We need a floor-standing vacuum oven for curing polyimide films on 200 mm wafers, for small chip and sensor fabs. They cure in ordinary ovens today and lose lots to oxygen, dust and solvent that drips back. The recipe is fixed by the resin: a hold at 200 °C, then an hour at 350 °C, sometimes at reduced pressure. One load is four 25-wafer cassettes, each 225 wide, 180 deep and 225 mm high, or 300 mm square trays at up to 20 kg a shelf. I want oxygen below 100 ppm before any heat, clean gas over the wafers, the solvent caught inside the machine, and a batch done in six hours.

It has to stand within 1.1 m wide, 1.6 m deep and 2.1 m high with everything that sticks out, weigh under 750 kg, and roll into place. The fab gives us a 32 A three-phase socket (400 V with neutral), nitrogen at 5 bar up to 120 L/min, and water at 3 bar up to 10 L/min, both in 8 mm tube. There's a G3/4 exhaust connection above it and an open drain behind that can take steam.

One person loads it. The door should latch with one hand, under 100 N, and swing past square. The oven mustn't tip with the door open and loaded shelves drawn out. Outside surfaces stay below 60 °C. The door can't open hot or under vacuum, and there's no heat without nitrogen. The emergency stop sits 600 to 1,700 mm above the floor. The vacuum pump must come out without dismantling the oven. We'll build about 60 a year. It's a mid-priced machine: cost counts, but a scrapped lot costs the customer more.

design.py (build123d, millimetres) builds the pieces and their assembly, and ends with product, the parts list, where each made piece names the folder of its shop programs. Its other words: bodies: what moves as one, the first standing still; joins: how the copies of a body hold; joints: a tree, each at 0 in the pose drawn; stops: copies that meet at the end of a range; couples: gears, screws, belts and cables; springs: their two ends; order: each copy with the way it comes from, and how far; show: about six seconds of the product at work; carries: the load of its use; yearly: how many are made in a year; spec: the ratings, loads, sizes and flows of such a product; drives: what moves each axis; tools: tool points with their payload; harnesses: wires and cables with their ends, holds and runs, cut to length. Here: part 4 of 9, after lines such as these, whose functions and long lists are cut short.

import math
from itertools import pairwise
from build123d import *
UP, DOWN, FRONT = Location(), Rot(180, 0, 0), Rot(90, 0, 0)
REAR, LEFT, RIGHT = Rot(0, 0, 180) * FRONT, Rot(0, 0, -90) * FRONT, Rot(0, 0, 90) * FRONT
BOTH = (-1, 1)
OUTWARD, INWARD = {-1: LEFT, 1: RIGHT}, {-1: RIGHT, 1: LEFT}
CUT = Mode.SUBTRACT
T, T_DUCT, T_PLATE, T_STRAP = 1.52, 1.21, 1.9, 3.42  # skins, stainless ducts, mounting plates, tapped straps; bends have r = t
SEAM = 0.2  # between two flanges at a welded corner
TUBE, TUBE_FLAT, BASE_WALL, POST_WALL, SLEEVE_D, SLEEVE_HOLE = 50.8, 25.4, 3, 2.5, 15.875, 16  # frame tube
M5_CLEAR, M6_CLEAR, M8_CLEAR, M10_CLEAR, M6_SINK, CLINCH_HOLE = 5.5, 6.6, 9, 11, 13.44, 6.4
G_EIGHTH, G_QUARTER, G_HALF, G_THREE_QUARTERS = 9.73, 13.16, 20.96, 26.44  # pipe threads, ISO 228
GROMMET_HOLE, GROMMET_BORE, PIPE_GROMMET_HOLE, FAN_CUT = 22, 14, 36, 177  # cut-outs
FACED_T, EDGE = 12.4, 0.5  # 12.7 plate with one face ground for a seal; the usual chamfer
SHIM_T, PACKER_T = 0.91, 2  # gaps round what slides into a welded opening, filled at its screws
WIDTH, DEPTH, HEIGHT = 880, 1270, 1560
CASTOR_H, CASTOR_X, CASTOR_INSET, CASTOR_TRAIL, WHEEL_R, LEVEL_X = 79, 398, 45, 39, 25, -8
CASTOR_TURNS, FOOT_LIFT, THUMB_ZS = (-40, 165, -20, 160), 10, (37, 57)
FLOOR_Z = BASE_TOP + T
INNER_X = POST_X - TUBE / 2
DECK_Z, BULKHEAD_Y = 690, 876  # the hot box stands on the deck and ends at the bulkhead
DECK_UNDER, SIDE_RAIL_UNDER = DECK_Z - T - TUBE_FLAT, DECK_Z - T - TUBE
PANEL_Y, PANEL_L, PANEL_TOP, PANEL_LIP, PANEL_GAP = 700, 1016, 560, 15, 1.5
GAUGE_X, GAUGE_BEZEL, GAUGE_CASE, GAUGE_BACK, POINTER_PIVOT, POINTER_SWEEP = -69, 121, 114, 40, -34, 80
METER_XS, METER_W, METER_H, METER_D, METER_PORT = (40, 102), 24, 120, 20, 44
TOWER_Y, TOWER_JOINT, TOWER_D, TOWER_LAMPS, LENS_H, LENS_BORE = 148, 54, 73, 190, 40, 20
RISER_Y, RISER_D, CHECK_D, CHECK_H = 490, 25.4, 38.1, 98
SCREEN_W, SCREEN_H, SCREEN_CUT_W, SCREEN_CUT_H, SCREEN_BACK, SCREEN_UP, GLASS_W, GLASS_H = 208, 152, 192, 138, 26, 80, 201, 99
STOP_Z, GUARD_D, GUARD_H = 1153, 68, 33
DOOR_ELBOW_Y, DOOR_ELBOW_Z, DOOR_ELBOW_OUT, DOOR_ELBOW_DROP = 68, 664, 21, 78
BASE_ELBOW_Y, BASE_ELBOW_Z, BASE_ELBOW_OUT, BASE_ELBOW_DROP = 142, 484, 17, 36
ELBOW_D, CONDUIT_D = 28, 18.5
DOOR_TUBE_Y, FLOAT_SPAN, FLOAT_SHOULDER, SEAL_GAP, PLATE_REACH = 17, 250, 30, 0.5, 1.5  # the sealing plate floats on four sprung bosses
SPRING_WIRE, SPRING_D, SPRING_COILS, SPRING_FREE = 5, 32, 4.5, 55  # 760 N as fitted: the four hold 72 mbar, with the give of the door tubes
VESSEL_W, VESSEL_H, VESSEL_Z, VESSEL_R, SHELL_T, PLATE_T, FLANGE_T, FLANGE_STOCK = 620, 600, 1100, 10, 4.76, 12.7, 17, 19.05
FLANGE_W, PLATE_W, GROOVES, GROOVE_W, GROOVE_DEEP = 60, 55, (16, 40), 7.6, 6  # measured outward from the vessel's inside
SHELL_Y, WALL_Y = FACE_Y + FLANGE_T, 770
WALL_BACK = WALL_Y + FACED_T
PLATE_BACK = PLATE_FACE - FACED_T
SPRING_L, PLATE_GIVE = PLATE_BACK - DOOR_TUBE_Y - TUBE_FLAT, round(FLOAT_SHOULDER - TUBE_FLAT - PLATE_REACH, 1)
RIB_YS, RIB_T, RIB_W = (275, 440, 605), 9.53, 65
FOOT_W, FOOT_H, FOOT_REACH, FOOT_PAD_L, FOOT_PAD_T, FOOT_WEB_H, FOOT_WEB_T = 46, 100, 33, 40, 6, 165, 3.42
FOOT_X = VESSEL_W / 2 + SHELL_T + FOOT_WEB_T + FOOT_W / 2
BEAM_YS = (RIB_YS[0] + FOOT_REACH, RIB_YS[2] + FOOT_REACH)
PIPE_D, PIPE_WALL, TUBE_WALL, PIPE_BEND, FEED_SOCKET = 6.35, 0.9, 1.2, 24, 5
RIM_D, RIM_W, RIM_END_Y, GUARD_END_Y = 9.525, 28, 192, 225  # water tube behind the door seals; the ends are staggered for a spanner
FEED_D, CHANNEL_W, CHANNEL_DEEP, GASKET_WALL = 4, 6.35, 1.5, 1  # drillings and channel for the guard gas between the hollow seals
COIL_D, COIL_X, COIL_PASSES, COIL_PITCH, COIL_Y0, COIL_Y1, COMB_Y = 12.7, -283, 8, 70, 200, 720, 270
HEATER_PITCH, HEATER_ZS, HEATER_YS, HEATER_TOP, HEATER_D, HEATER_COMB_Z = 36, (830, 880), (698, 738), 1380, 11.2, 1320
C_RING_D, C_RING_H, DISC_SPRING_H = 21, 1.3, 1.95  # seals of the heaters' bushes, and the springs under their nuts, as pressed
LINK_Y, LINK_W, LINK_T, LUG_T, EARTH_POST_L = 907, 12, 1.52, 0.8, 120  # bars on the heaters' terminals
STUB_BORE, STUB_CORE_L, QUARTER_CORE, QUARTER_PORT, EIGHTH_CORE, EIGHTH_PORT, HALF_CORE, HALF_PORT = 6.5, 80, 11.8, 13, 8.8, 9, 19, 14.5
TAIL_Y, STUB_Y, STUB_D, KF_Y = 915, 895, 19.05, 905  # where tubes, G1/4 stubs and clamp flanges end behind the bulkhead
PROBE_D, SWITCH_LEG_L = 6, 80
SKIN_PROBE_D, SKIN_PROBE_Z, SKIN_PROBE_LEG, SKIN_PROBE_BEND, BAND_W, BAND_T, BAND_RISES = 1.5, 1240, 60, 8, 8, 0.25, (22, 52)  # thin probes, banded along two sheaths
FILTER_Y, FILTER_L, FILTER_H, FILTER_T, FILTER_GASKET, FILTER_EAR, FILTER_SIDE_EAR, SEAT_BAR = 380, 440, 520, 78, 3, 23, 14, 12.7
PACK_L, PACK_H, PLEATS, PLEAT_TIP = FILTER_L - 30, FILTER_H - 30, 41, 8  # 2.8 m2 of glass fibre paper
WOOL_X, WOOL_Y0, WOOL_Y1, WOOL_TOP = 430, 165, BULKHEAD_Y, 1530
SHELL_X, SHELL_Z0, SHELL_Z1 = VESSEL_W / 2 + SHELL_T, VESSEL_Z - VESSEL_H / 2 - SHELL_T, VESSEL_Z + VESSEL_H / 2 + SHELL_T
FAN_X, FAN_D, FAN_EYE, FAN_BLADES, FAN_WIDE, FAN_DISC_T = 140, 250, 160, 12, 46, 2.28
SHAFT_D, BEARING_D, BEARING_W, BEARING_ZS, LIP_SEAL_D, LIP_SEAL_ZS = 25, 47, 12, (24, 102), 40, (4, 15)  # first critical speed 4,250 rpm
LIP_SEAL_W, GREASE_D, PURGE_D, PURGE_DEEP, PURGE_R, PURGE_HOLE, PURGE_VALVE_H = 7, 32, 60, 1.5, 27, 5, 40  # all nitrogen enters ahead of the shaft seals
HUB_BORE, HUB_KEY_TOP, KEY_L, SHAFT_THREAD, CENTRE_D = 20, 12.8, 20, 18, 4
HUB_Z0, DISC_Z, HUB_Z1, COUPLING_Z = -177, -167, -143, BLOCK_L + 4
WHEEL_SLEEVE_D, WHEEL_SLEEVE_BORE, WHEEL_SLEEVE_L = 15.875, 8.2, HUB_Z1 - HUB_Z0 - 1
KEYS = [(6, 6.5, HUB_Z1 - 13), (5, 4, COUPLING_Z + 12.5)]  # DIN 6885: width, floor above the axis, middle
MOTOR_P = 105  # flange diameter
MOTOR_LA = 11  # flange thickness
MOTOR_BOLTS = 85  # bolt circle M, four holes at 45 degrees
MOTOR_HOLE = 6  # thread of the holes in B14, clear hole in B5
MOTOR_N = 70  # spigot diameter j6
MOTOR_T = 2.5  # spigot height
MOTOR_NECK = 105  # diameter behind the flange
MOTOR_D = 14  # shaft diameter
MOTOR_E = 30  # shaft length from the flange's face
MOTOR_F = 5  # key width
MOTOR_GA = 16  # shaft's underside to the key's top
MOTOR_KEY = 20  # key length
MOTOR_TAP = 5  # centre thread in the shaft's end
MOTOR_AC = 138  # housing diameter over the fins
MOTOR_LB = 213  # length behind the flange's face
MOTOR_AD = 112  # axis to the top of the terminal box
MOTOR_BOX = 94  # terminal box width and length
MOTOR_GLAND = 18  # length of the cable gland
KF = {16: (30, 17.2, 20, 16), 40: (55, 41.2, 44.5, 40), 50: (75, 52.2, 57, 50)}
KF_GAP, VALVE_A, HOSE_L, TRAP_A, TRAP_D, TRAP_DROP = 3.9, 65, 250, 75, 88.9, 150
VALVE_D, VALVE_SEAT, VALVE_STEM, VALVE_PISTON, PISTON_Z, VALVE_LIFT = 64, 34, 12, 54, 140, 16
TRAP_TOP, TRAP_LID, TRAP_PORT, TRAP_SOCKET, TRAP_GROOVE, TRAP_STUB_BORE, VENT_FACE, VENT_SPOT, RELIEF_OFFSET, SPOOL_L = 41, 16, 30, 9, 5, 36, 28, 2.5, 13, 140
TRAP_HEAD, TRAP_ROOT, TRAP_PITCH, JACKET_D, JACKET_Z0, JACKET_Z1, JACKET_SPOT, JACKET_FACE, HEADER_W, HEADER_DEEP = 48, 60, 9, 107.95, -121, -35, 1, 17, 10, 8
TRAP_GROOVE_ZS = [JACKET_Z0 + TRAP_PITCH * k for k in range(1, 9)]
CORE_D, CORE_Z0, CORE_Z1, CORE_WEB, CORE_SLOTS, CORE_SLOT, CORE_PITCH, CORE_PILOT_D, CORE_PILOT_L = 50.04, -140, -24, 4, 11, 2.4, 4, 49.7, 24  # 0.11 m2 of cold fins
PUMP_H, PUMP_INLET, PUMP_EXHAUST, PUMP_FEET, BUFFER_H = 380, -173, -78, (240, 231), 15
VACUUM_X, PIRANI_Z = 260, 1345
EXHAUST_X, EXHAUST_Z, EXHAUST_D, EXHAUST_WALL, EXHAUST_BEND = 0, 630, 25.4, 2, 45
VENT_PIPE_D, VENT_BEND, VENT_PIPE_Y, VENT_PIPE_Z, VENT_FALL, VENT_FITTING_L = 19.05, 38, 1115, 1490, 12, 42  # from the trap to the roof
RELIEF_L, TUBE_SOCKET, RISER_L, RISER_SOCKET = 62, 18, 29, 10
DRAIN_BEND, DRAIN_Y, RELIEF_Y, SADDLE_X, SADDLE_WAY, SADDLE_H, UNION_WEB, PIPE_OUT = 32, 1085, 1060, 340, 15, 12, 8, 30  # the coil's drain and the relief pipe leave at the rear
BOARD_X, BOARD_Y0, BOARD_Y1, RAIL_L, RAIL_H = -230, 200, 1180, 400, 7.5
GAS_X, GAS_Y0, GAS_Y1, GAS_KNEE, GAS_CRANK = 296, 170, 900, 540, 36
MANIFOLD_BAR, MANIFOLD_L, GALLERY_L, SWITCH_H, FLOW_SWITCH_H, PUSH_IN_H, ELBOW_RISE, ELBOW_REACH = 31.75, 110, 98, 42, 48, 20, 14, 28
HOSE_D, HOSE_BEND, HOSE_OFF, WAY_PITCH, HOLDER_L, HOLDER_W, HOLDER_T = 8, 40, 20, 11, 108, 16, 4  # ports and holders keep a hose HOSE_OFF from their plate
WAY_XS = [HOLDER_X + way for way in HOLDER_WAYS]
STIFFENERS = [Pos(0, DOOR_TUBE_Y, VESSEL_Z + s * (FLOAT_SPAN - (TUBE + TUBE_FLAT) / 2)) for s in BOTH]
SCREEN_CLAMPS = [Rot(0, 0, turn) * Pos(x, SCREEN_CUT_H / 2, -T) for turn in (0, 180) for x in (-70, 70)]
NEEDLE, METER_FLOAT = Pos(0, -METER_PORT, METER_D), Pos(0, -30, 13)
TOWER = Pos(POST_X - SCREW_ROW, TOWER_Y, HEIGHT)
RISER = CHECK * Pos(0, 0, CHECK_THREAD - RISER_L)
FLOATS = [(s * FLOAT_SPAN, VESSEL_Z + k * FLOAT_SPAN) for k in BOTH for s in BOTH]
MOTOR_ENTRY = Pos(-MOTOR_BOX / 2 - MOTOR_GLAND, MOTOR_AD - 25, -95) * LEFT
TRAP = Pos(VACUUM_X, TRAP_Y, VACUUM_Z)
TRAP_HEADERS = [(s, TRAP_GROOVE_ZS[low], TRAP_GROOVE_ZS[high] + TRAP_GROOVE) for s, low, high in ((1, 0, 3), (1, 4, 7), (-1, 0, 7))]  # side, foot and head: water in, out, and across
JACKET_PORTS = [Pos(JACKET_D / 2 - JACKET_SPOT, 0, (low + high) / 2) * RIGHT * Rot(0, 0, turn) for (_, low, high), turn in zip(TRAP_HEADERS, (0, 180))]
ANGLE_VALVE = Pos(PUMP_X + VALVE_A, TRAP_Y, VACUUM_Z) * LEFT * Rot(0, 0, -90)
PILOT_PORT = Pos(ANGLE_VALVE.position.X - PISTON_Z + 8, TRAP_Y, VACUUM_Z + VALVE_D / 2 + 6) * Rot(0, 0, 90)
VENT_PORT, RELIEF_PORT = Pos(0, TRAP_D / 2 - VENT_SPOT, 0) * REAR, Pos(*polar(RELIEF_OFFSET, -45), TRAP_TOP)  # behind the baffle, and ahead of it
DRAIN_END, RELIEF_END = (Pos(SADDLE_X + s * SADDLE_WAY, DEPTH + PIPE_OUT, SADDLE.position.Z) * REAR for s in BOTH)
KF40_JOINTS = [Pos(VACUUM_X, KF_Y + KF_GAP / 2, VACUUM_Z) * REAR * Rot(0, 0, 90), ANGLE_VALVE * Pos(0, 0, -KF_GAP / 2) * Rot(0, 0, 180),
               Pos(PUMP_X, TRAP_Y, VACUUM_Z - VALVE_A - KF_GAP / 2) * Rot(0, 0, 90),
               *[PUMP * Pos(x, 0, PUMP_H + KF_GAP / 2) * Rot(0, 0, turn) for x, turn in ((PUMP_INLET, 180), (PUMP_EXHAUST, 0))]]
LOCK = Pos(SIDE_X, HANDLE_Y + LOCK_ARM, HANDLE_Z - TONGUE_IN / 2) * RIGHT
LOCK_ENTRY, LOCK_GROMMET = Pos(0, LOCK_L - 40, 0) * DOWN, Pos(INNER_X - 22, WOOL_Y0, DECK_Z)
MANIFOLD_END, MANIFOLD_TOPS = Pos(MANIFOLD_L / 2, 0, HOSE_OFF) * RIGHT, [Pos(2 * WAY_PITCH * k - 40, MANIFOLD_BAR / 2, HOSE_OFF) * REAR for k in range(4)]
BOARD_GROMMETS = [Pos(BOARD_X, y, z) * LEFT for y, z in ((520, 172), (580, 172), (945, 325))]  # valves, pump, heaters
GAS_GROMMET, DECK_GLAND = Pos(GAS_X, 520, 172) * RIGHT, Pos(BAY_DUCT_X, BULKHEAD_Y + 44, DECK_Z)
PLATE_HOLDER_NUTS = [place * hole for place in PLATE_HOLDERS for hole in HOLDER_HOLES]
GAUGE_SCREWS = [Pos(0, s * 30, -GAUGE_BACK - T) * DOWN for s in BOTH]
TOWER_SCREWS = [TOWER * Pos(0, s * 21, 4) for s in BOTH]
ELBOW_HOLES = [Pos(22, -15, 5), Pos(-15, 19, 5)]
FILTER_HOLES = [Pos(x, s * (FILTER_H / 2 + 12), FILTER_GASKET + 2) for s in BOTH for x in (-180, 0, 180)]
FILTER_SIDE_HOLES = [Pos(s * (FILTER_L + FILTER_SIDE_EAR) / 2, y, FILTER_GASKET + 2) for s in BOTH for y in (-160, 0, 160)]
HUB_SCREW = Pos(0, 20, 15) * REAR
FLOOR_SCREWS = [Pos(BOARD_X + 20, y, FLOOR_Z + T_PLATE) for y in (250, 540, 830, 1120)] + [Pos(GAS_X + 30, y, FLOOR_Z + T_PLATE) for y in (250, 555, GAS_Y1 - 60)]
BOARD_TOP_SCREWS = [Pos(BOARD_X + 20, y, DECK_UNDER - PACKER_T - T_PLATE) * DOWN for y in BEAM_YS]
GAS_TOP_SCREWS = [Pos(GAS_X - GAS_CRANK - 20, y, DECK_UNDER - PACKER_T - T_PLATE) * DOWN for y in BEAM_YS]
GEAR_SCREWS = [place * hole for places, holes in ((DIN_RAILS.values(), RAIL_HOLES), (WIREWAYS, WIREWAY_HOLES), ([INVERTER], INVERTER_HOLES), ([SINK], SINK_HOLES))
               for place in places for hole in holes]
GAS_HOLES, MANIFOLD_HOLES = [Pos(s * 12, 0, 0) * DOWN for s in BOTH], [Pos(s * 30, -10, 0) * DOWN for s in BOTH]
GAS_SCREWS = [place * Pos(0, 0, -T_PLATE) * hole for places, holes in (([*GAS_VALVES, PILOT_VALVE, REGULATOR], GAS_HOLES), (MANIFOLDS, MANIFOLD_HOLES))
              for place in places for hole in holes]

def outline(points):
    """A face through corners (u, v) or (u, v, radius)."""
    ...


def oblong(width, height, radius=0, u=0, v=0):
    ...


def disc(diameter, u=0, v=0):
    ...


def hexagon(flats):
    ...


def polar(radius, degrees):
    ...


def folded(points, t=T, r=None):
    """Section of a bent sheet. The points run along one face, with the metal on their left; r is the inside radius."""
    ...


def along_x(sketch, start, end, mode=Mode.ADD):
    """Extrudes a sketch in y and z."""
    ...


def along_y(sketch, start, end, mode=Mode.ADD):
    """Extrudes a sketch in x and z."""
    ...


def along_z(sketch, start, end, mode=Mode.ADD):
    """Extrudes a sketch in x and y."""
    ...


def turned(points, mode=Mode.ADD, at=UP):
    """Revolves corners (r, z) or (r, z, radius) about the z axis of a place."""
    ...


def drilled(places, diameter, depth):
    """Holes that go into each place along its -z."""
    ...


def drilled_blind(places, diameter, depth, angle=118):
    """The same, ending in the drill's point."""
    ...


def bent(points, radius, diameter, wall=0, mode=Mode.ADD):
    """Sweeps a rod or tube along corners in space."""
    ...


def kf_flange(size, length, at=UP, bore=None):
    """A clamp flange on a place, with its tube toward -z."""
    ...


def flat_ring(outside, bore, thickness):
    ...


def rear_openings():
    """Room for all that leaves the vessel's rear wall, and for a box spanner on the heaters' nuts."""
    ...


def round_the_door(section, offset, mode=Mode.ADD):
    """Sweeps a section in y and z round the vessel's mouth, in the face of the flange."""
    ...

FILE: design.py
def make_fan_hub():
    r = HUB_BORE / 2
    with BuildPart() as hub:
        turned([(r, HUB_Z0 + EDGE), (r + EDGE, HUB_Z0), (18 - EDGE, HUB_Z0), (18, HUB_Z0 + EDGE), (18, DISC_Z), (22, DISC_Z), (22, HUB_Z1 - EDGE), (22 - EDGE, HUB_Z1),
                (r + EDGE, HUB_Z1), (r, HUB_Z1 - EDGE)])
        along_z(oblong(KEYS[0][0], HUB_KEY_TOP, 0, 0, HUB_KEY_TOP / 2), HUB_Z0, HUB_Z1, CUT)
    return hub.part


def make_fan_disc():
    return flat_ring(FAN_D, 36 + SEAM, FAN_DISC_T)


def make_fan_shroud():
    return flat_ring(FAN_D, FAN_EYE, T)


def make_wheel_washer():
    return flat_ring(32, M8_CLEAR, SHELL_T)


def make_wheel_sleeve():
    """Of the shaft's steel, and as long as the hub's seat: the screw outgrows it by just what the hub outgrows the shaft, so the clamp is the same hot and cold."""
    return flat_ring(WHEEL_SLEEVE_D, WHEEL_SLEEVE_BORE, WHEEL_SLEEVE_L)


def make_fan_blade():
    with BuildPart() as blade:
        along_y(oblong((FAN_D - FAN_EYE) / 2 - 2, FAN_WIDE, 0, (FAN_D + FAN_EYE) / 4, -FAN_WIDE / 2), -T / 2, T / 2)
    return blade.part


def make_trap_body():
    """Vapour goes down one side of the finned core and up the other. Under the jacket, water crosses by four grooves and returns by four. The foot is a KF50 flange."""
    r, bore, roof = TRAP_D / 2, KF[50][3] / 2, TRAP_TOP - TRAP_LID
    with BuildPart() as body:
        turned([(0, TRAP_TOP), (0, roof), (TRAP_HEAD / 2, roof), (TRAP_HEAD / 2, CORE_Z1), (bore, CORE_Z1), (bore, 25 - TRAP_DROP), (r, 25 - TRAP_DROP),
                (r, TRAP_TOP - 1), (r - 1, TRAP_TOP)])
        kf_flange(50, 25, Pos(0, 0, -TRAP_DROP) * DOWN)
        for z in TRAP_GROOVE_ZS:
            turned([(TRAP_ROOT / 2, z), (r, z), (r, z + TRAP_GROOVE), (TRAP_ROOT / 2, z + TRAP_GROOVE)], CUT)
        for s, low, high in TRAP_HEADERS:
            along_x(oblong(HEADER_W, high - low, HEADER_W / 2, 0, (low + high) / 2), s * (r - HEADER_DEEP), s * r, CUT)
        sides = [Pos(0, -r, 0) * FRONT, Pos(-r, 0, 0) * LEFT]
        drilled(sides, TRAP_PORT, r)
        drilled(sides, KF[40][2] + 0.1, TRAP_SOCKET)
        drilled([VENT_PORT * DOWN], VENT_FACE, VENT_SPOT)
        drilled([VENT_PORT, RELIEF_PORT], HALF_CORE, r - VENT_SPOT)
        drilled([VENT_PORT, RELIEF_PORT], G_HALF, HALF_PORT)  # G1/2 ports
    return body.part


def make_trap_stub():
    with BuildPart() as stub:
        kf_flange(40, TRAP_A - TRAP_D / 2 + TRAP_SOCKET, bore=TRAP_STUB_BORE)  # KF40
    return stub.part


def make_trap_baffle():
    """Carries the core's web on up to the lid, between inlet and outlets."""
    roof = TRAP_TOP - TRAP_LID - SEAM
    with BuildPart() as baffle:
        along_y(oblong(TRAP_HEAD - 2 * SEAM, roof - CORE_Z1, 0, 0, (roof + CORE_Z1) / 2), -T_PLATE / 2, T_PLATE / 2)
    return baffle.part


def core_slots():
    return [oblong(CORE_SLOT, CORE_D, 0, CORE_PITCH * (k - (CORE_SLOTS - 1) / 2), s * (CORE_D + CORE_WEB) / 2) for k in range(CORE_SLOTS) for s in BOTH]


def make_trap_core():
    """A heat sink profile with fins on both sides, turned round and shrunk into the body. Its straight slots drain, and are brushed out from below."""
    r, pilot, step = CORE_D / 2, CORE_PILOT_D / 2, CORE_Z1 - CORE_PILOT_L
    with BuildPart() as core:
        turned([(0, CORE_Z0), (r - EDGE, CORE_Z0), (r, CORE_Z0 + EDGE), (r, step - EDGE), (pilot, step), (pilot, CORE_Z1), (0, CORE_Z1)])
        along_z(core_slots(), CORE_Z0, CORE_Z1, CUT)
    return core.part


def make_trap_jacket():
    with BuildPart() as jacket:
        along_z(disc(JACKET_D) - disc(TRAP_D + SEAM), JACKET_Z0, JACKET_Z1)
        drilled([place * DOWN for place in JACKET_PORTS], JACKET_FACE, JACKET_SPOT)
        drilled(JACKET_PORTS, G_EIGHTH, JACKET_D / 4)  # G1/8 ports
    return jacket.part


def pump_exhaust_way():
    x, y, z = KF40_JOINTS[4].position
    return [(x, y, z + 6), (x, y, EXHAUST_Z), (EXHAUST_X, y + x - EXHAUST_X, EXHAUST_Z), (EXHAUST_X, DEPTH + 30, EXHAUST_Z)]


def make_pump_exhaust_pipe():
    with BuildPart() as pipe:
        bent(pump_exhaust_way(), EXHAUST_BEND, EXHAUST_D, EXHAUST_WALL)
    return pipe.part


def vent_pipe_way():
    x, y, z = (TRAP * VENT_PORT * Pos(0, 0, VENT_FITTING_L - TUBE_SOCKET)).position
    return [(x, y, z), (x, VENT_PIPE_Y, z), (x, VENT_PIPE_Y, VENT_PIPE_Z - VENT_FALL), (0, RISER_Y, VENT_PIPE_Z), (0, RISER_Y, RISER.position.Z + RISER_SOCKET)]


def make_vent_pipe():
    """All purge gas leaves through the trap and this pipe, which falls all the way from the roof back to the trap."""
    with BuildPart() as pipe:
        bent(vent_pipe_way(), VENT_BEND, VENT_PIPE_D, TUBE_WALL)
    return pipe.part


def relief_pipe_way():
    (x, y, z), end = (TRAP * RELIEF_PORT * Pos(0, 0, RELIEF_L - TUBE_SOCKET)).position, RELIEF_END.position
    top = z + 2 * DRAIN_BEND
    return [(x, y, z), (x, y, top), (end.X, RELIEF_Y, top), (end.X, RELIEF_Y, end.Z), tuple(end)]


def make_relief_pipe():
    with BuildPart() as pipe:
        bent(relief_pipe_way(), DRAIN_BEND, COIL_D, TUBE_WALL)
    return pipe.part


# ======== Mounting plates and manifolds

def make_gear_plate():
    with BuildPart() as plate:
        along_y(folded([(BOARD_X + 35, DECK_UNDER - PACKER_T), (BOARD_X, DECK_UNDER - PACKER_T), (BOARD_X, FLOOR_Z), (BOARD_X + 35, FLOOR_Z)], T_PLATE), BOARD_Y0, BOARD_Y1)
        drilled(FLOOR_SCREWS + BOARD_TOP_SCREWS, M5_CLEAR, T_PLATE)
        drilled(GEAR_SCREWS, CLINCH_HOLE, 8)
        drilled(BOARD_GROMMETS, GROMMET_HOLE, T_PLATE)
    return plate.part


def make_gas_plate():
    """Its top is cranked clear of the hoses under the deck; the windows let the pump's air out."""
    x, top = GAS_X - T_PLATE, DECK_UNDER - PACKER_T - T_PLATE
    web, middle = x - GAS_CRANK, (GAS_Y0 + GAS_Y1) / 2
    with BuildPart() as plate:
        along_y(folded([(web - 30, top), (web, top), (web, GAS_KNEE + GAS_CRANK), (x, GAS_KNEE), (x, FLOOR_Z), (GAS_X + 45, FLOOR_Z)], T_PLATE), GAS_Y0, GAS_Y1)
        along_x([oblong(140, 50, 8, middle + 175 * (k - 1.5), (top + GAS_KNEE + GAS_CRANK) / 2) for k in range(4)], web, web + T_PLATE, CUT)
        drilled(FLOOR_SCREWS + GAS_TOP_SCREWS + GAS_SCREWS, M5_CLEAR, T_PLATE)
        drilled(PLATE_HOLDER_NUTS, 5, HOLDER_T + T_PLATE)  # clinch studs
        drilled([GAS_GROMMET], GROMMET_HOLE, T_PLATE)
    return plate.part


def make_manifold():
    with BuildPart() as manifold:
        along_z(oblong(MANIFOLD_L, MANIFOLD_BAR), 0, MANIFOLD_BAR)
        drilled_blind([MANIFOLD_END], QUARTER_CORE, GALLERY_L, 140)
        drilled([MANIFOLD_END], G_QUARTER, QUARTER_PORT)  # G1/4 port
        drilled(MANIFOLD_TOPS, EIGHTH_CORE, MANIFOLD_BAR / 2)
        drilled(MANIFOLD_TOPS, G_EIGHTH, EIGHTH_PORT)  # G1/8 ports
        drilled(MANIFOLD_HOLES, 5, 10)  # M5
    return manifold.part


# ======== Bought: insulation and seals

def rib_grooves():
    for y in RIB_YS:
        along_y(oblong(VESSEL_W + 2 * RIB_W + 2, VESSEL_H + 2 * RIB_W + 2, 0, 0, VESSEL_Z), y - 9, y + 9, CUT)


def rim_tail_notch():
    along_z(oblong(6 * WAY_PITCH, 2 * (GUARD_END_Y + 10 - WOOL_Y0), 0, WAY_XS[2], WOOL_Y0), DECK_Z, SHELL_Z0, CUT)


def make_floor_wool():
    with BuildPart() as slab:
        along_y(outline([(-SHELL_X, DECK_Z), (SHELL_X, DECK_Z), (SHELL_X, SHELL_Z0), (-SHELL_X, SHELL_Z0)]), WOOL_Y0, WOOL_Y1)
        rib_grooves()
        rim_tail_notch()
    return slab.part


def make_roof_wool():
    with BuildPart() as slab:
        along_y(outline([(-SHELL_X, SHELL_Z1), (SHELL_X, SHELL_Z1), (SHELL_X, WOOL_TOP), (-SHELL_X, WOOL_TOP)]), WOOL_Y0, WOOL_Y1)
        rib_grooves()
        along_z(outline([(-32, RISER_Y - 20), (16, RISER_Y - 20), (VACUUM_X + 24, VENT_PIPE_Y), (VACUUM_X - 24, VENT_PIPE_Y)]), VENT_PIPE_Z - 20, WOOL_TOP, CUT)  # for the vent pipe
    return slab.part


def side_wool(s):
    with BuildPart() as slab:
        along_x(outline([(WOOL_Y0, DECK_Z), (WOOL_Y1, DECK_Z), (WOOL_Y1, WOOL_TOP), (WOOL_Y0, WOOL_TOP)]), s * SHELL_X, s * WOOL_X)
        rib_grooves()
        rim_tail_notch()
        along_z([oblong(FOOT_W + 10, 70, 0, s * FOOT_X, y - 7) for y in BEAM_YS], DECK_Z, DECK_Z + FOOT_H + 10, CUT)
        along_z([oblong(2 * FOOT_WEB_T + 2, 70, 0, s * SHELL_X, y - 7) for y in BEAM_YS], DECK_Z, DECK_Z + FOOT_WEB_H + 10, CUT)
    return slab.part


def make_left_wool():
    return side_wool(-1)


def make_right_wool():
    entry = (LOCK * LOCK_ENTRY).position
    with BuildPart() as slab:
        add(side_wool(1))
        along_x(oblong(2 * (entry.Y + 20 - WOOL_Y0), 60, 0, WOOL_Y0, entry.Z), INNER_X, WOOL_X, CUT)  # two notches for the lock's wires
        along_z(oblong(32, 32, 0, LOCK_GROMMET.position.X, WOOL_Y0), DECK_Z, DECK_Z + 60, CUT)
    return slab.part


def make_rear_wool():
    with BuildPart() as slab:
        along_y(oblong(2 * SHELL_X, SHELL_Z1 - SHELL_Z0, 0, 0, VESSEL_Z), WALL_BACK, WOOL_Y1)
        along_y(rear_openings(), WALL_BACK, WOOL_Y1, CUT)
    return slab.part


def make_door_wool():
    with BuildPart() as slab:
        along_y(oblong(VESSEL_W + 2 * PLATE_W, VESSEL_H + 200, 0, 0, VESSEL_Z), 5, PLATE_BACK - PLATE_GIVE)
        along_y([disc(SPRING_D + 2, x, z) for x, z in FLOATS], 0, PLATE_BACK, CUT)
        along_y([oblong(WIDTH, TUBE + 2, 0, 0, VESSEL_Z + s * FLOAT_SPAN) for s in BOTH], 0, DOOR_TUBE_Y + TUBE_FLAT, CUT)
        along_y([oblong(WIDTH, TUBE_FLAT + 2, 0, 0, place.position.Z) for place in STIFFENERS], 0, DOOR_TUBE_Y + TUBE, CUT)
    return slab.part


def make_foot_pad():
    with BuildPart() as pad:
        along_z(oblong(FOOT_W, FOOT_PAD_L, 2), 0, FOOT_PAD_T)
        drilled([DOWN], 13, FOOT_PAD_T)
    return pad.part


def door_gasket(middle):
    """Hollow 8 mm cord, drawn as the springs squeeze it against the purge pressure: by 19%. Under vacuum the plate lies on the flange: 25%."""
    outside, bore = (oblong(GROOVE_DEEP + SEAL_GAP - 2 * wall, GROOVE_W - 2 * wall, 2 - wall, (GROOVE_DEEP - SEAL_GAP) / 2) for wall in (0, GASKET_WALL))
    with BuildPart() as gasket:
        round_the_door(outside, middle)
        round_the_door(bore, middle, CUT)
    return gasket.part


def make_inner_gasket():
    return door_gasket(GROOVES[0])


def make_outer_gasket():
    return door_gasket(GROOVES[1])


def o_ring(bore, cord):
    with BuildPart() as ring:
        Torus((bore + cord) / 2, cord / 2)
    return ring.part


def grommet(hole, bore, t=T):
    r = hole / 2
    with BuildPart() as ring:
        turned([(bore / 2, 2), (r + 2.5, 2, 1), (r + 2.5, 0), (r, 0), (r, -t), (r + 1.3, -t), (r + 0.5, -t - 2), (bore / 2, -t - 2)])
    return ring.part


def make_lip_seal():
    a, b = SHAFT_D / 2, LIP_SEAL_D / 2
    with BuildPart() as seal:
        turned([(a + 1.5, 0), (b, 0), (b, LIP_SEAL_W), (b - 1.5, LIP_SEAL_W), (b - 1.5, 1.5), (a + 2.5, 1.5), (a + 2.5, 6), (a + 1, 6), (a, 5), (a, 4.5)])
    return seal.part


# ======== Bought: castors, instruments and fittings on the outside

def make_castor_head():
    with BuildPart() as head:
        along_z(hexagon(46), CASTOR_H - 7, CASTOR_H)
        along_z(disc(12), CASTOR_H, CASTOR_H + 12)  # M12
        along_z(disc(20), CASTOR_H - 15, CASTOR_H - 7)
    return head.part


def make_castor_body():
    top, back, nose = CASTOR_H - 7, LEVEL_X - 29, CASTOR_TRAIL + 17
    with BuildPart() as body:
        along_z(outline([(back, -31, 26), (nose, -17), (nose, 17), (back, 31, 26)]), 0, top)
        along_y(outline([(back - 1, 16, 8), (CASTOR_TRAIL - 15, 16, 4), (CASTOR_TRAIL - 8, 12, 6), (CASTOR_TRAIL + 12, 12, 12), (CASTOR_TRAIL + 10, 46, 8), (nose, 54, 2),
                         (30, top, 12), (back - 1, top, 10)]), -35, 35, Mode.INTERSECT)
        along_y(disc(2 * WHEEL_R + 3, CASTOR_TRAIL, WHEEL_R), -13, 13, CUT)
        along_y(disc(8, CASTOR_TRAIL, WHEEL_R), -21, 21)  # axle
        along_z(disc(42, LEVEL_X), 0, 12 + FOOT_LIFT, CUT)
        along_z(disc(12, LEVEL_X), 0, 61, CUT)
        along_z(disc(46, LEVEL_X), *THUMB_ZS, CUT)
        along_y(oblong(36, 23, 5, LEVEL_X, THUMB_ZS[1] - 11.5), -35, 35, CUT)  # windows to the thumb wheel
        drilled([Pos(0, 0, top)], 20, 8)
    return body.part


def make_castor_wheel():
    with BuildPart() as wheel:
        turned([(4, -12.8), (WHEEL_R, -12.8, 3), (WHEEL_R, 12.8, 3), (4, 12.8)])
    return wheel.part


def make_castor_thumb_wheel():
    with BuildPart() as wheel:
        along_z(outline([polar(22 if k % 2 else 19, 15 * k) for k in range(24)]), *THUMB_ZS)
        Hole(6, 60)
    return wheel.part


def make_castor_foot():
    with BuildPart() as foot:
        turned([(0, 0), (20, 0, 2), (20, 12, 3), (6, 12), (6, 50), (0, 50)])
    return foot.part


def make_touch_panel():
    with BuildPart() as panel:
        along_z(oblong(SCREEN_W, SCREEN_H, 4), 0, 6)
        chamfer(panel.edges().group_by(Axis.Z)[-1], 1)
        along_z(oblong(SCREEN_CUT_W - 1, SCREEN_CUT_H - 1, 2), -SCREEN_BACK, 0)
        along_z(oblong(GLASS_W + 2, GLASS_H + 2), 5, 6, CUT)
        with Locations(*[place * Pos(0, -2, -13) for place in SCREEN_CLAMPS]):
            Box(10, 4, 4, mode=CUT)
    return panel.part


def make_touch_screen():
    with BuildPart() as glass:
        along_z(oblong(GLASS_W, GLASS_H), 5, 6)
    return glass.part


def make_screen_clamp():
    with BuildPart() as clamp:
        along_z(oblong(10, 12, 0, 0, 2), -15, -11)
        along_z(disc(4, 0, 4.5), -19, 0)
    return clamp.part


def make_stop_guard():
    r = GUARD_D / 2
    with BuildPart() as guard:
        turned([(11.2, 0), (r - 1, 0, 2), (r, GUARD_H, 1), (r - 3, GUARD_H, 1), (r - 4, 2, 2), (11.2, 2)])
    return guard.part


def make_stop_body():
    with BuildPart() as body:
        turned([(0, -18), (11, -18), (11, 2), (14.75, 2), (14.75, 13), (8, 13), (8, 3), (0, 3)])  # M22 x 1.5
    return body.part


def make_stop_head():
    with BuildPart() as head:
        turned([(0, 8), (8, 8), (8, 18), (13, 18), (13, 24), (19, 26), (19, 35, 3), (0, 37)])
    return head.part


def make_stop_contacts():
    with BuildPart() as contacts:
        along_z(oblong(30, 38, 2), -43, -14)
        along_z(disc(22), -18, -14, CUT)
    return contacts.part


def conduit_elbow(out, drop, tail):
    r = ELBOW_D / 2
    bent([(0, 0, 0), (0, 0, out), (0, -drop, out)], r + 1, ELBOW_D)
    along_y(disc(ELBOW_D + 2, 0, out), -drop, 12 - drop)
    bent([(0, 0, -tail), (0, 0, out), (0, -drop, out)], r + 1, 16, mode=CUT)
    along_y(disc(CONDUIT_D, 0, out), -drop, 14 - drop, CUT)


def make_door_elbow():
    with BuildPart() as elbow:
        along_z(oblong(50, 48, 4, 3.5, 2), 0, 5)
        along_y(disc(ELBOW_D + 5, 0, DOOR_ELBOW_OUT), -28, -16)
        conduit_elbow(DOOR_ELBOW_OUT, DOOR_ELBOW_DROP, 1)
        drilled(ELBOW_HOLES, M5_CLEAR, 5)
    return elbow.part


def make_base_elbow():
    with BuildPart() as elbow:
        along_z(disc(20), -10, 0)  # M20 x 1.5
        conduit_elbow(BASE_ELBOW_OUT, BASE_ELBOW_DROP, 11)
    return elbow.part


def make_gauge_case():
    r = GAUGE_BEZEL / 2
    with BuildPart() as case:
        turned([(0, -GAUGE_BACK), (GAUGE_CASE / 2, -GAUGE_BACK, 3), (GAUGE_CASE / 2, 0), (r, 0), (r - 1, 11, 3), (52, 11), (52, 2), (0, 2)])
        drilled([Pos(0, POINTER_PIVOT, 2)], 3, 6)
        drilled(GAUGE_SCREWS, 5, 12)  # M5
        drilled([Pos(s * 30, 0, -GAUGE_BACK) * DOWN for s in BOTH], HOSE_D, 16)  # push-in ports
    return case.part


def make_gauge_dial():
    with BuildPart() as dial:
        along_z(disc(104), 2, 4)
        along_z(oblong(110, 50, 0, 0, -40), 2, 4, CUT)
        along_z([Pos(0, POINTER_PIVOT) * Rot(0, 0, 4 * k) * oblong(0.8, 4 if k % 5 else 8, 0, 0, 62 if k % 5 else 64) for k in range(-10, 11)], 3.6, 4, CUT)
        along_z([disc(5, s * 40, 2) for s in BOTH], 4, 4.8)  # screw heads
    return dial.part


def make_gauge_mask():
    with BuildPart() as mask:
        along_z(disc(104), 6.5, 8)
        along_z(oblong(110, 50, 0, 0, -40), 6.5, 8, Mode.INTERSECT)
        along_z(disc(11, 0, -40), 8, 12)  # zero screw
        along_z(oblong(1.2, 11, 0, 0, -40), 11, 12, CUT)
    return mask.part


def make_gauge_window():
    with BuildPart() as window:
        along_z(disc(104), 8, 10)
        along_z(disc(11, 0, -40), 8, 10, CUT)
    return window.part


def make_gauge_pointer():
    with BuildPart() as pointer:
        along_z(outline([(-1.2, 0), (1.2, 0), (0.4, 62), (-0.4, 62)]), 5.2, 5.9)
        along_z(disc(3), -4, 5.9)
    return pointer.part


def make_meter_body():
    with BuildPart() as body:
        along_z(oblong(METER_W, METER_H, 1), 8, METER_D)
        along_y(disc(3, 0, 13), -METER_PORT, METER_PORT, CUT)
        along_y(disc(5.5, 0, 13), -32, 22, CUT)  # the float's tube
        along_z([disc(4, 0, s * METER_PORT) for s in BOTH], 8, 15, CUT)
        drilled([NEEDLE], 8, 5)  # the needle, M8 x 0.75
        along_z([oblong(3 if k % 2 else 5, 0.5, 0, 7, 5 * k - 30) for k in range(11)] + [oblong(METER_W, 0.8, 0, 0, 35)], METER_D - 0.3, METER_D, CUT)
    return body.part


def make_meter_back():
    with BuildPart() as back:
        along_z(oblong(METER_W, METER_H, 1), 0, 8)
        along_z([disc(14, 0, s * METER_PORT) for s in BOTH], -16, 0)  # M14 x 1.5
        along_z([disc(4, 0, s * METER_PORT) for s in BOTH], -16, 8, CUT)
        along_z([disc(8, 0, s * METER_PORT) for s in BOTH], -16, -1, CUT)  # push-in ports
    return back.part

def make_meter_knob():
    with BuildPart() as knob:
        turned([(0, -9), (1.5, -5), (4, -5), (4, 14), (7.5, 14), (7.5, 29, 1.5), (0, 29)])
        along_z([disc(1.6, *polar(7.7, 30 * k)) for k in range(12)], 14, 29, CUT)
    return knob.part


def ball(diameter):
    with BuildPart() as sphere:
        Sphere(diameter / 2)
    return sphere.part


def make_panel_latch():
    with BuildPart() as latch:
        along_z(oblong(60, 42, 4), 0, 4)
        chamfer(latch.edges().group_by(Axis.Z)[-1], 1)
        along_z(disc(22), -30, 0)  # M22 x 1.5
        drilled([Pos(0, 0, 4)], 26, 3)
        drilled([Pos(0, 0, 4)], 12, 34)
    return latch.part


def make_panel_latch_key():
    grip = PANEL_LIP + TUBE_FLAT
    with BuildPart() as key:
        turned([(0, -grip), (6, -grip), (6, 1), (12.8, 1), (12.8, 4), (0, 4)])
        along_z(oblong(8, 8), -grip - 4, -grip)
        along_z(oblong(18, 2.5), 2, 4, CUT)
    return key.part


def make_panel_latch_cam():
    grip = PANEL_LIP + TUBE_FLAT
    with BuildPart() as cam:
        along_z(oblong(52, 19, 6, 16), -grip - 4, -grip)
        along_z(oblong(8, 8), -grip - 4, -grip, CUT)
    return cam.part


def tower_knuckle(s):
    """One half of the folding joint."""
    with Locations((0, 0, TOWER_JOINT)):
        Sphere(23, mode=CUT)
    turned([(0, 0), (24, 0), (24, 10, 20), (15, 19), (0, 19)], at=Pos(0, 0, TOWER_JOINT) * OUTWARD[s])
    turned([(0, 0), (24.3, 0), (24.3, 20), (0, 20)], CUT, Pos(0, 0, TOWER_JOINT) * INWARD[s])


def knuckle_pin(mode):
    turned([(0, 0), (5, 0), (5, 15), (8, 15), (8, 19), (0, 19)], mode, Pos(0, 0, TOWER_JOINT) * RIGHT)


def make_tower_foot():
    with BuildPart() as foot:
        turned([(0, 0), (28, 0), (28, 4, 1), (15, 4), (12, TOWER_JOINT - 18), (0, TOWER_JOINT - 18)])
        tower_knuckle(-1)
        knuckle_pin(Mode.ADD)
        drilled([TOWER.inverse() * place for place in TOWER_SCREWS], M5_CLEAR, 4)
    return foot.part


def make_tower_housing():
    r, cap = TOWER_D / 2, TOWER_LAMPS + 3 * LENS_H
    with BuildPart() as housing:
        turned([(0, TOWER_JOINT + 18), (10, TOWER_JOINT + 18), (10, 88), (25, 88, 2), (26, 134), (r, 134, 2), (r, TOWER_LAMPS), (0, TOWER_LAMPS)])
        turned([(0, TOWER_LAMPS), (LENS_BORE / 2, TOWER_LAMPS), (LENS_BORE / 2, cap), (r, cap), (r, cap + 10, 6), (0, cap + 12)])  # lamp column and cap
        tower_knuckle(1)
        knuckle_pin(CUT)
    return housing.part


def make_tower_lens():
    return flat_ring(TOWER_D, LENS_BORE, LENS_H)


# ======== Bought: inside the vessel and behind it

def make_heater():
    (z0, z1), (y0, y1) = HEATER_ZS, HEATER_YS
    with BuildPart() as heater:
        bent([(0, TAIL_Y - 20, z0), (0, y0, z0), (0, y0, HEATER_TOP), (0, y1, HEATER_TOP), (0, y1, z1), (0, TAIL_Y - 20, z1)], (y1 - y0) / 2, HEATER_D)
        along_y([Pos(0, z) * hexagon(24) for z in HEATER_ZS], WALL_Y - 8, WALL_Y)
        along_y([disc(C_RING_D + SEAM, 0, z) for z in HEATER_ZS], WALL_Y - C_RING_H, WALL_Y, CUT)  # the shoulder seats on the wall, round its seal
        along_y([disc(16, 0, z) for z in HEATER_ZS], WALL_Y - C_RING_H, WALL_BACK + 12)  # M16 x 1.5
        along_y([disc(9, 0, z) for z in HEATER_ZS], TAIL_Y - 20, TAIL_Y - 10)
        along_y([Pos(0, z) * hexagon(7) for z in HEATER_ZS], TAIL_Y - 10, LINK_Y)
        along_y([disc(4, 0, z) for z in HEATER_ZS], LINK_Y, TAIL_Y)  # M4 terminals
    return heater.part


def make_heater_seal():
    r = C_RING_D / 2
    with BuildPart() as seal:
        revolve(Plane.XZ.location * folded([(r - 1.5, 0), (r, 0), (r, C_RING_H), (r - 1.5, C_RING_H)], 0.25, 0.35), Axis.Z)
    return seal.part


def make_heater_washer():
    """Disc spring to DIN 2093, pressed by three quarters of its height."""
    with BuildPart() as spring:
        turned([(8.15, DISC_SPRING_H - 1.75), (15.75, 0), (15.75, 1.75), (8.15, DISC_SPRING_H)])
    return spring.part


def make_hepa_filter():
    with BuildPart() as unit:
        along_z(oblong(FILTER_L + 2 * FILTER_SIDE_EAR, FILTER_H + 2 * FILTER_EAR), FILTER_GASKET, FILTER_GASKET + 2)
        along_z(oblong(FILTER_L, FILTER_H), FILTER_GASKET, FILTER_GASKET + FILTER_T)
        along_z(oblong(PACK_L, PACK_H), FILTER_GASKET, FILTER_GASKET + FILTER_T, CUT)
        drilled(FILTER_HOLES + FILTER_SIDE_HOLES, M6_CLEAR, 2)
    return unit.part


def make_filter_pleats():
    folds = [(PACK_L * (k / PLEATS - 1) / 2, FILTER_GASKET + (FILTER_T - PLEAT_TIP) * (k % 2)) for k in range(2 * PLEATS + 1)]
    with BuildPart() as pack:
        along_y(outline(folds + [(x, z + PLEAT_TIP) for x, z in folds[::-1]]), -PACK_H / 2, PACK_H / 2)
    return pack.part


def make_filter_gasket():
    with BuildPart() as gasket:
        along_z(oblong(FILTER_L + 2 * FILTER_SIDE_EAR, FILTER_H + 2 * FILTER_EAR), 0, FILTER_GASKET)
        along_z(oblong(PACK_L, PACK_H), 0, FILTER_GASKET, CUT)
        drilled(FILTER_HOLES + FILTER_SIDE_HOLES, M6_CLEAR, 6)
    return gasket.part


def make_wafer_cassette():
    """25 wafers of 200 mm stand in it, edge on to the flow."""
    with BuildPart() as cassette:
        for y in (-90, 87):
            along_y(outline([(-80, 0), (80, 0), (112, 130, 8), (90, 130, 4), (50, 50, 20), (-50, 50, 20), (-90, 130, 4), (-112, 130, 8)]), y, y + 3)
        along_y([Pos(0, 122) * disc(10, *polar(101, degrees)) for degrees in (185, 245, 295, 355)], -88, 88)
        with Locations(*[Pos(0, 6.35 * k, 122) * FRONT for k in range(-12, 13)]):
            Cylinder(100, 0.73)
    return cassette.part


def probe_head(head, head_length):
    """The G1/4 fitting and the head of a sheathed sensor."""
    turned([(0, -12), (G_QUARTER / 2, -12), (G_QUARTER / 2, 0), (head / 2, 8), (head / 2, 8 + head_length), (0, 8 + head_length)])
    along_z(hexagon(19), 0, 8)


def probe(length, head, head_length):
    with BuildPart() as sensor:
        probe_head(head, head_length)
        along_z(disc(PROBE_D), -length, 0)
    return sensor.part


def make_probe_gland():
    """Its ferrule is swaged onto the thin sheath, whose wires end under the screws of its head."""
    with BuildPart() as gland:
        probe_head(12, 30)
        Hole(SKIN_PROBE_D / 2)
    return gland.part


def make_heater_thermocouple():
    """It is threaded in straight; its end is then bent up, and lies along the heater's sheath. The free length gives as the heater grows."""
    knee = HEATER_YS[1] - STUB_Y
    with BuildPart() as sensor:
        bent([(0, 0, 20), (0, 0, knee), (0, SKIN_PROBE_LEG, knee)], SKIN_PROBE_BEND, SKIN_PROBE_D)
    return sensor.part


def make_probe_band():
    apart = (HEATER_D + SKIN_PROBE_D) / 2
    flank = math.degrees(math.acos((HEATER_D - SKIN_PROBE_D) / 2 / apart))
    with BuildPart() as band:
        for grown, mode in ((BAND_T, Mode.ADD), (0, CUT)):
            large, small = HEATER_D / 2 + grown, SKIN_PROBE_D / 2 + grown
            with BuildSketch():
                with BuildLine():
                    heel, nose = CenterArc((0, 0), large, flank, 360 - 2 * flank), CenterArc((apart, 0), small, -flank, 2 * flank)
                    Line(heel @ 1, nose @ 0)
                    Line(nose @ 1, heel @ 0)
                make_face()
            extrude(amount=BAND_W, mode=mode)
    return band.part


def make_motor_housing():
    front, back = -0.19 * MOTOR_AC - MOTOR_LA, -MOTOR_LB + 0.4 * MOTOR_AC  # the finned part
    with BuildPart() as housing:
        with BuildSketch(Plane.XY.offset(front)):
            Circle(MOTOR_AC * 0.44)
            with PolarLocations(MOTOR_AC * 0.45, 36):
                Rectangle(MOTOR_AC * 0.1, MOTOR_AC * 0.018)
            Circle(MOTOR_AC / 2, mode=Mode.INTERSECT)
        extrude(amount=back - front)
        with Locations((0, 0, front)):
            Cylinder(MOTOR_AC * 0.48, MOTOR_AC * 0.12, align=(Align.CENTER, Align.CENTER, Align.MAX))  # front shield
            Cylinder(MOTOR_NECK / 2, -front, align=(Align.CENTER, Align.CENTER, Align.MIN))
        with Locations((0, 0, -MOTOR_LA / 2)):
            Cylinder(MOTOR_P / 2, MOTOR_LA)
        with Locations((0, 0, MOTOR_T / 2)):
            Cylinder(MOTOR_N / 2, MOTOR_T)
        with PolarLocations(MOTOR_BOLTS / 2, 4, 45):
            Cylinder(MOTOR_HOLE / 2, 2 * MOTOR_LA, mode=Mode.SUBTRACT)
        with Locations((0, MOTOR_AD - 1, front - MOTOR_BOX * 0.62)):
            Box(MOTOR_BOX, MOTOR_AD - MOTOR_AC * 0.4, MOTOR_BOX, align=(Align.CENTER, Align.MAX, Align.CENTER))  # terminal box
        with Locations((0, MOTOR_AD - 4, front - MOTOR_BOX * 0.62)):
            Box(MOTOR_BOX + 4, 8, MOTOR_BOX + 4)  # its lid
            with GridLocations(MOTOR_BOX - 10, 0.1, 2, 1):
                with Locations((0, 4, MOTOR_BOX / 2 - 5), (0, 4, 5 - MOTOR_BOX / 2)):
                    Box(6, 2, 6, mode=Mode.SUBTRACT)  # screws, sunk
        turned([(0, 0), (9, 0, 3), (9, -MOTOR_GLAND), (0, -MOTOR_GLAND)], at=MOTOR_ENTRY)  # cable gland
        extrude(MOTOR_ENTRY * Pos(0, 0, -MOTOR_GLAND) * hexagon(22), amount=4)
        Cylinder(MOTOR_D / 2 + 0.1, 3 * MOTOR_LB, mode=Mode.SUBTRACT)
    return housing.part


def make_motor_cowl():
    with BuildPart() as cowl:
        with Locations((0, 0, -MOTOR_LB)):
            Cylinder(MOTOR_AC / 2, MOTOR_AC * 0.4, align=(Align.CENTER, Align.CENTER, Align.MIN))
        fillet(cowl.edges().group_by(Axis.Z)[0], MOTOR_AC * 0.05)
        with Locations((0, 0, 3 - MOTOR_LB)):
            Cylinder(MOTOR_AC * 0.47, MOTOR_AC, align=(Align.CENTER, Align.CENTER, Align.MIN), mode=Mode.SUBTRACT)
        with BuildSketch(Plane.XY.offset(-MOTOR_LB)):
            for k in (0.36, 0.3, 0.24, 0.18, 0.12):
                Circle(MOTOR_AC * (k + 0.018))
                Circle(MOTOR_AC * (k - 0.018), mode=Mode.SUBTRACT)
            with PolarLocations(0, 3):
                Rectangle(MOTOR_AC, MOTOR_AC * 0.04, mode=Mode.SUBTRACT)  # spokes
        extrude(amount=4, mode=Mode.SUBTRACT)  # air grille
    return cowl.part


def make_motor_shaft():
    with BuildPart() as shaft:
        with Locations((0, 0, MOTOR_E)):
            Cylinder(MOTOR_D / 2, MOTOR_E + MOTOR_LB - 0.1 * MOTOR_AC, align=(Align.CENTER, Align.CENTER, Align.MAX))
        chamfer(shaft.edges().group_by(Axis.Z)[-1], MOTOR_D * 0.05)
        with Locations((0, MOTOR_GA - MOTOR_D / 2, MOTOR_E / 2)):
            Box(MOTOR_F, MOTOR_D / 2, MOTOR_KEY, align=(Align.CENTER, Align.MAX, Align.CENTER))  # key
        with Locations((0, 0, MOTOR_E)):
            Cylinder(MOTOR_TAP / 2, 4 * MOTOR_TAP, mode=Mode.SUBTRACT)
        with Locations((0, 0, -MOTOR_LB + 0.2 * MOTOR_AC)):
            Cylinder(MOTOR_AC * 0.1, MOTOR_AC * 0.16)  # fan
            with PolarLocations(MOTOR_AC * 0.22, 7):
                Box(MOTOR_AC * 0.28, 3, MOTOR_AC * 0.16)
    return shaft.part


def jaws(start, z0, z1, count):
    along_z([outline([polar(r, start + 360 / count * k + s * 15) for r, s in ((10, -1), (19.5, -1), (19.5, 1), (10, 1))]) for k in range(count)], z0, z1)


def make_coupling_hub():
    with BuildPart() as hub:
        along_z(disc(40), 0, 25)
        jaws(0, 25, 39, 3)
        along_z(disc(24), 25, 39, CUT)
        along_z(disc(MOTOR_D), 0, 25, CUT)
        along_z(oblong(5, 9.3, 0, 0, 4.65), 0, 25, CUT)
        drilled([HUB_SCREW], 5, 12)  # M5
    return hub.part


def make_coupling_spider():
    with BuildPart() as spider:
        turned([(9, 27), (11.5, 27), (11.5, 39), (9, 39)])
        jaws(30, 27, 39, 6)
    return spider.part


def parallel_key(width, length):
    with BuildPart() as key:
        along_y(oblong(width, length, width / 2), 0, width)
    return key.part


def make_scroll_pump():
    cowl = Pos(-240, 0, 180) * RIGHT
    with BuildPart() as pump:
        turned([(0, 0), (152, 0), (164, 12), (164, 264), (0, 264)], at=cowl)
        for r in range(40, 140, 16):
            turned([(r, 0), (r + 8, 0), (r + 8, 10), (r, 10)], CUT, cowl)  # cooling air
        along_x(oblong(198, 236, 14, 0, 148), 24, 240)  # motor
        along_x([oblong(24, 8, 0, s * 99, z) for s in BOTH for z in range(60, 240, 16)], 40, 225, CUT)
        along_z(oblong(PUMP_FEET[0] + 30, 330), 0, 20)
        along_z(oblong(150, 61, 0, (PUMP_INLET + PUMP_EXHAUST) / 2), PUMP_H - 60, PUMP_H - 30)
        along_x(disc(45, 0, PUMP_H - 20) - disc(25, 0, PUMP_H - 20), 0, 10)  # lifting eye
        for x in (PUMP_INLET, PUMP_EXHAUST):
            kf_flange(40, 30, Pos(x, 0, PUMP_H))
            drilled([Pos(x, 0, PUMP_H - 30)], KF[40][3], 60)
        drilled([Pos(s * PUMP_FEET[0] / 2, k * PUMP_FEET[1] / 2, 20) for s in BOTH for k in BOTH], M8_CLEAR, 20)
    return pump.part


def make_pump_buffer():
    with BuildPart() as buffer:
        turned([(0, -6), (4, -6), (4, 0), (15, 0), (15, BUFFER_H), (4, BUFFER_H), (4, BUFFER_H + 31), (0, BUFFER_H + 31)])  # M8 at both ends
    return buffer.part


def make_angle_valve():
    pilot = ANGLE_VALVE.inverse() * PILOT_PORT
    with BuildPart() as valve:
        turned([(0, 28), (VALVE_D / 2, 28), (VALVE_D / 2, 211, 3), (0, 211)])
        kf_flange(40, 30, DOWN)
        kf_flange(40, 45, Pos(VALVE_A, 0, VALVE_A) * RIGHT)
        turned([(0, 0), (9, 0), (9, -9), (0, -9)], at=pilot)
        along_z(disc(KF[40][3]), 3, VALVE_SEAT, CUT)
        along_z(disc(VALVE_D - 8), VALVE_SEAT, 100, CUT)
        along_x(disc(KF[40][3], 0, VALVE_A), 0, VALVE_A - 3, CUT)
        along_z(disc(VALVE_STEM), 100, PISTON_Z, CUT)
        along_z(disc(VALVE_PISTON), PISTON_Z - 16, 203, CUT)
        drilled([pilot], 4, 14)
        drilled([pilot], G_EIGHTH, EIGHTH_PORT)  # G1/8 port
    return valve.part


def make_angle_valve_poppet():
    """Pilot gas under its piston lifts it off the seat."""
    head, stem, piston = VALVE_D / 2 - 7, VALVE_STEM / 2, VALVE_PISTON / 2
    with BuildPart() as poppet:
        turned([(0, VALVE_SEAT), (head, VALVE_SEAT), (head, VALVE_SEAT + 8), (stem, VALVE_SEAT + 12), (stem, PISTON_Z), (piston, PISTON_Z),
                (piston, PISTON_Z + 10), (0, PISTON_Z + 10)])
    return poppet.part


def make_vacuum_hose():
    folds = [(25.5 if k % 2 else 20.4, z) for k, z in enumerate(range(20, HOSE_L - 19, 5))]
    with BuildPart() as hose:
        turned(folds + [(r - 0.4, z) for r, z in folds[::-1]])
        kf_flange(40, 21, DOWN)
        kf_flange(40, 21, Pos(0, 0, HOSE_L))
    return hose.part


def weld_flange(size, length, bore=None):
    with BuildPart() as flange:
        kf_flange(size, length, bore=bore)
    return flange.part


def centering_ring(size):
    rim, recess, _, bore = (d / 2 for d in KF[size])
    with BuildPart() as ring:
        turned([(bore, -4), (recess - 0.1, -4), (recess - 0.1, -KF_GAP / 2), (recess + 6, -KF_GAP / 2, 1.5), (recess + 6, KF_GAP / 2, 1.5), (recess - 0.1, KF_GAP / 2),
                (recess - 0.1, 4), (bore, 4)])
    return ring.part


def kf_clamp(size, s):
    """One half of a hinged clamp; the half toward +y carries the bolt and the wing nut."""
    rim, _, tube, _ = (d / 2 for d in KF[size])
    edge = KF_GAP / 2 + 3
    lip = edge + (rim - tube - 1.25) * math.tan(math.radians(15))
    with BuildPart() as clamp:
        turned([(tube + 1.25, -8), (rim + 7.5, -8), (rim + 7.5, 8), (tube + 1.25, 8), (tube + 1.25, lip), (rim, edge), (rim + 1, 0), (rim, -edge), (tube + 1.25, -lip)])
        along_z([disc(12, -rim - 8), oblong(14, 20, 2, rim + 11)], -8, 8)
        along_z(oblong(4 * rim + 40, 4 * rim, 0, 0, -2 * s * rim), -8, 8, CUT)
        if s > 0:
            along_y(disc(6, rim + 12), 0, 24)
            along_x(oblong(10, 26, 3, 27), rim + 10, rim + 14)
    return clamp.part


def make_trap_vial():
    with BuildPart() as vial:
        kf_flange(50, 70)
        along_z(disc(KF[50][2]), -74, -70)
    return vial.part


def make_trap_spool():
    with BuildPart() as spool:
        kf_flange(50, SPOOL_L / 2)
        kf_flange(50, SPOOL_L / 2, Pos(0, 0, -SPOOL_L) * DOWN)
    return spool.part


def stud_fitting(tube, length):
    """A G1/2 stud below, and a nut and ferrule for a steel tube above."""
    turned([(0, -12), (G_HALF / 2, -12), (G_HALF / 2, 0), (13, 0), (13, 3), (tube / 2 + 3.5, 11), (tube / 2 + 3.5, length), (0, length)])
    along_z(hexagon(27), 3, 11)
    along_z(hexagon(round(tube) + 9), length - 12, length)
    drilled([Pos(0, 0, length)], tube, TUBE_SOCKET)


def make_vent_fitting():
    with BuildPart() as fitting:
        stud_fitting(VENT_PIPE_D, VENT_FITTING_L)
        Hole(7.5, VENT_FITTING_L)
    return fitting.part


def make_relief_valve():
    with BuildPart() as valve:
        stud_fitting(COIL_D, RELIEF_L)
        along_z(disc(25), 11, RELIEF_L - TUBE_SOCKET - 2)  # holds the poppet and its spring
        drilled([Pos(0, 0, -12) * DOWN], 14, 24)
    return valve.part
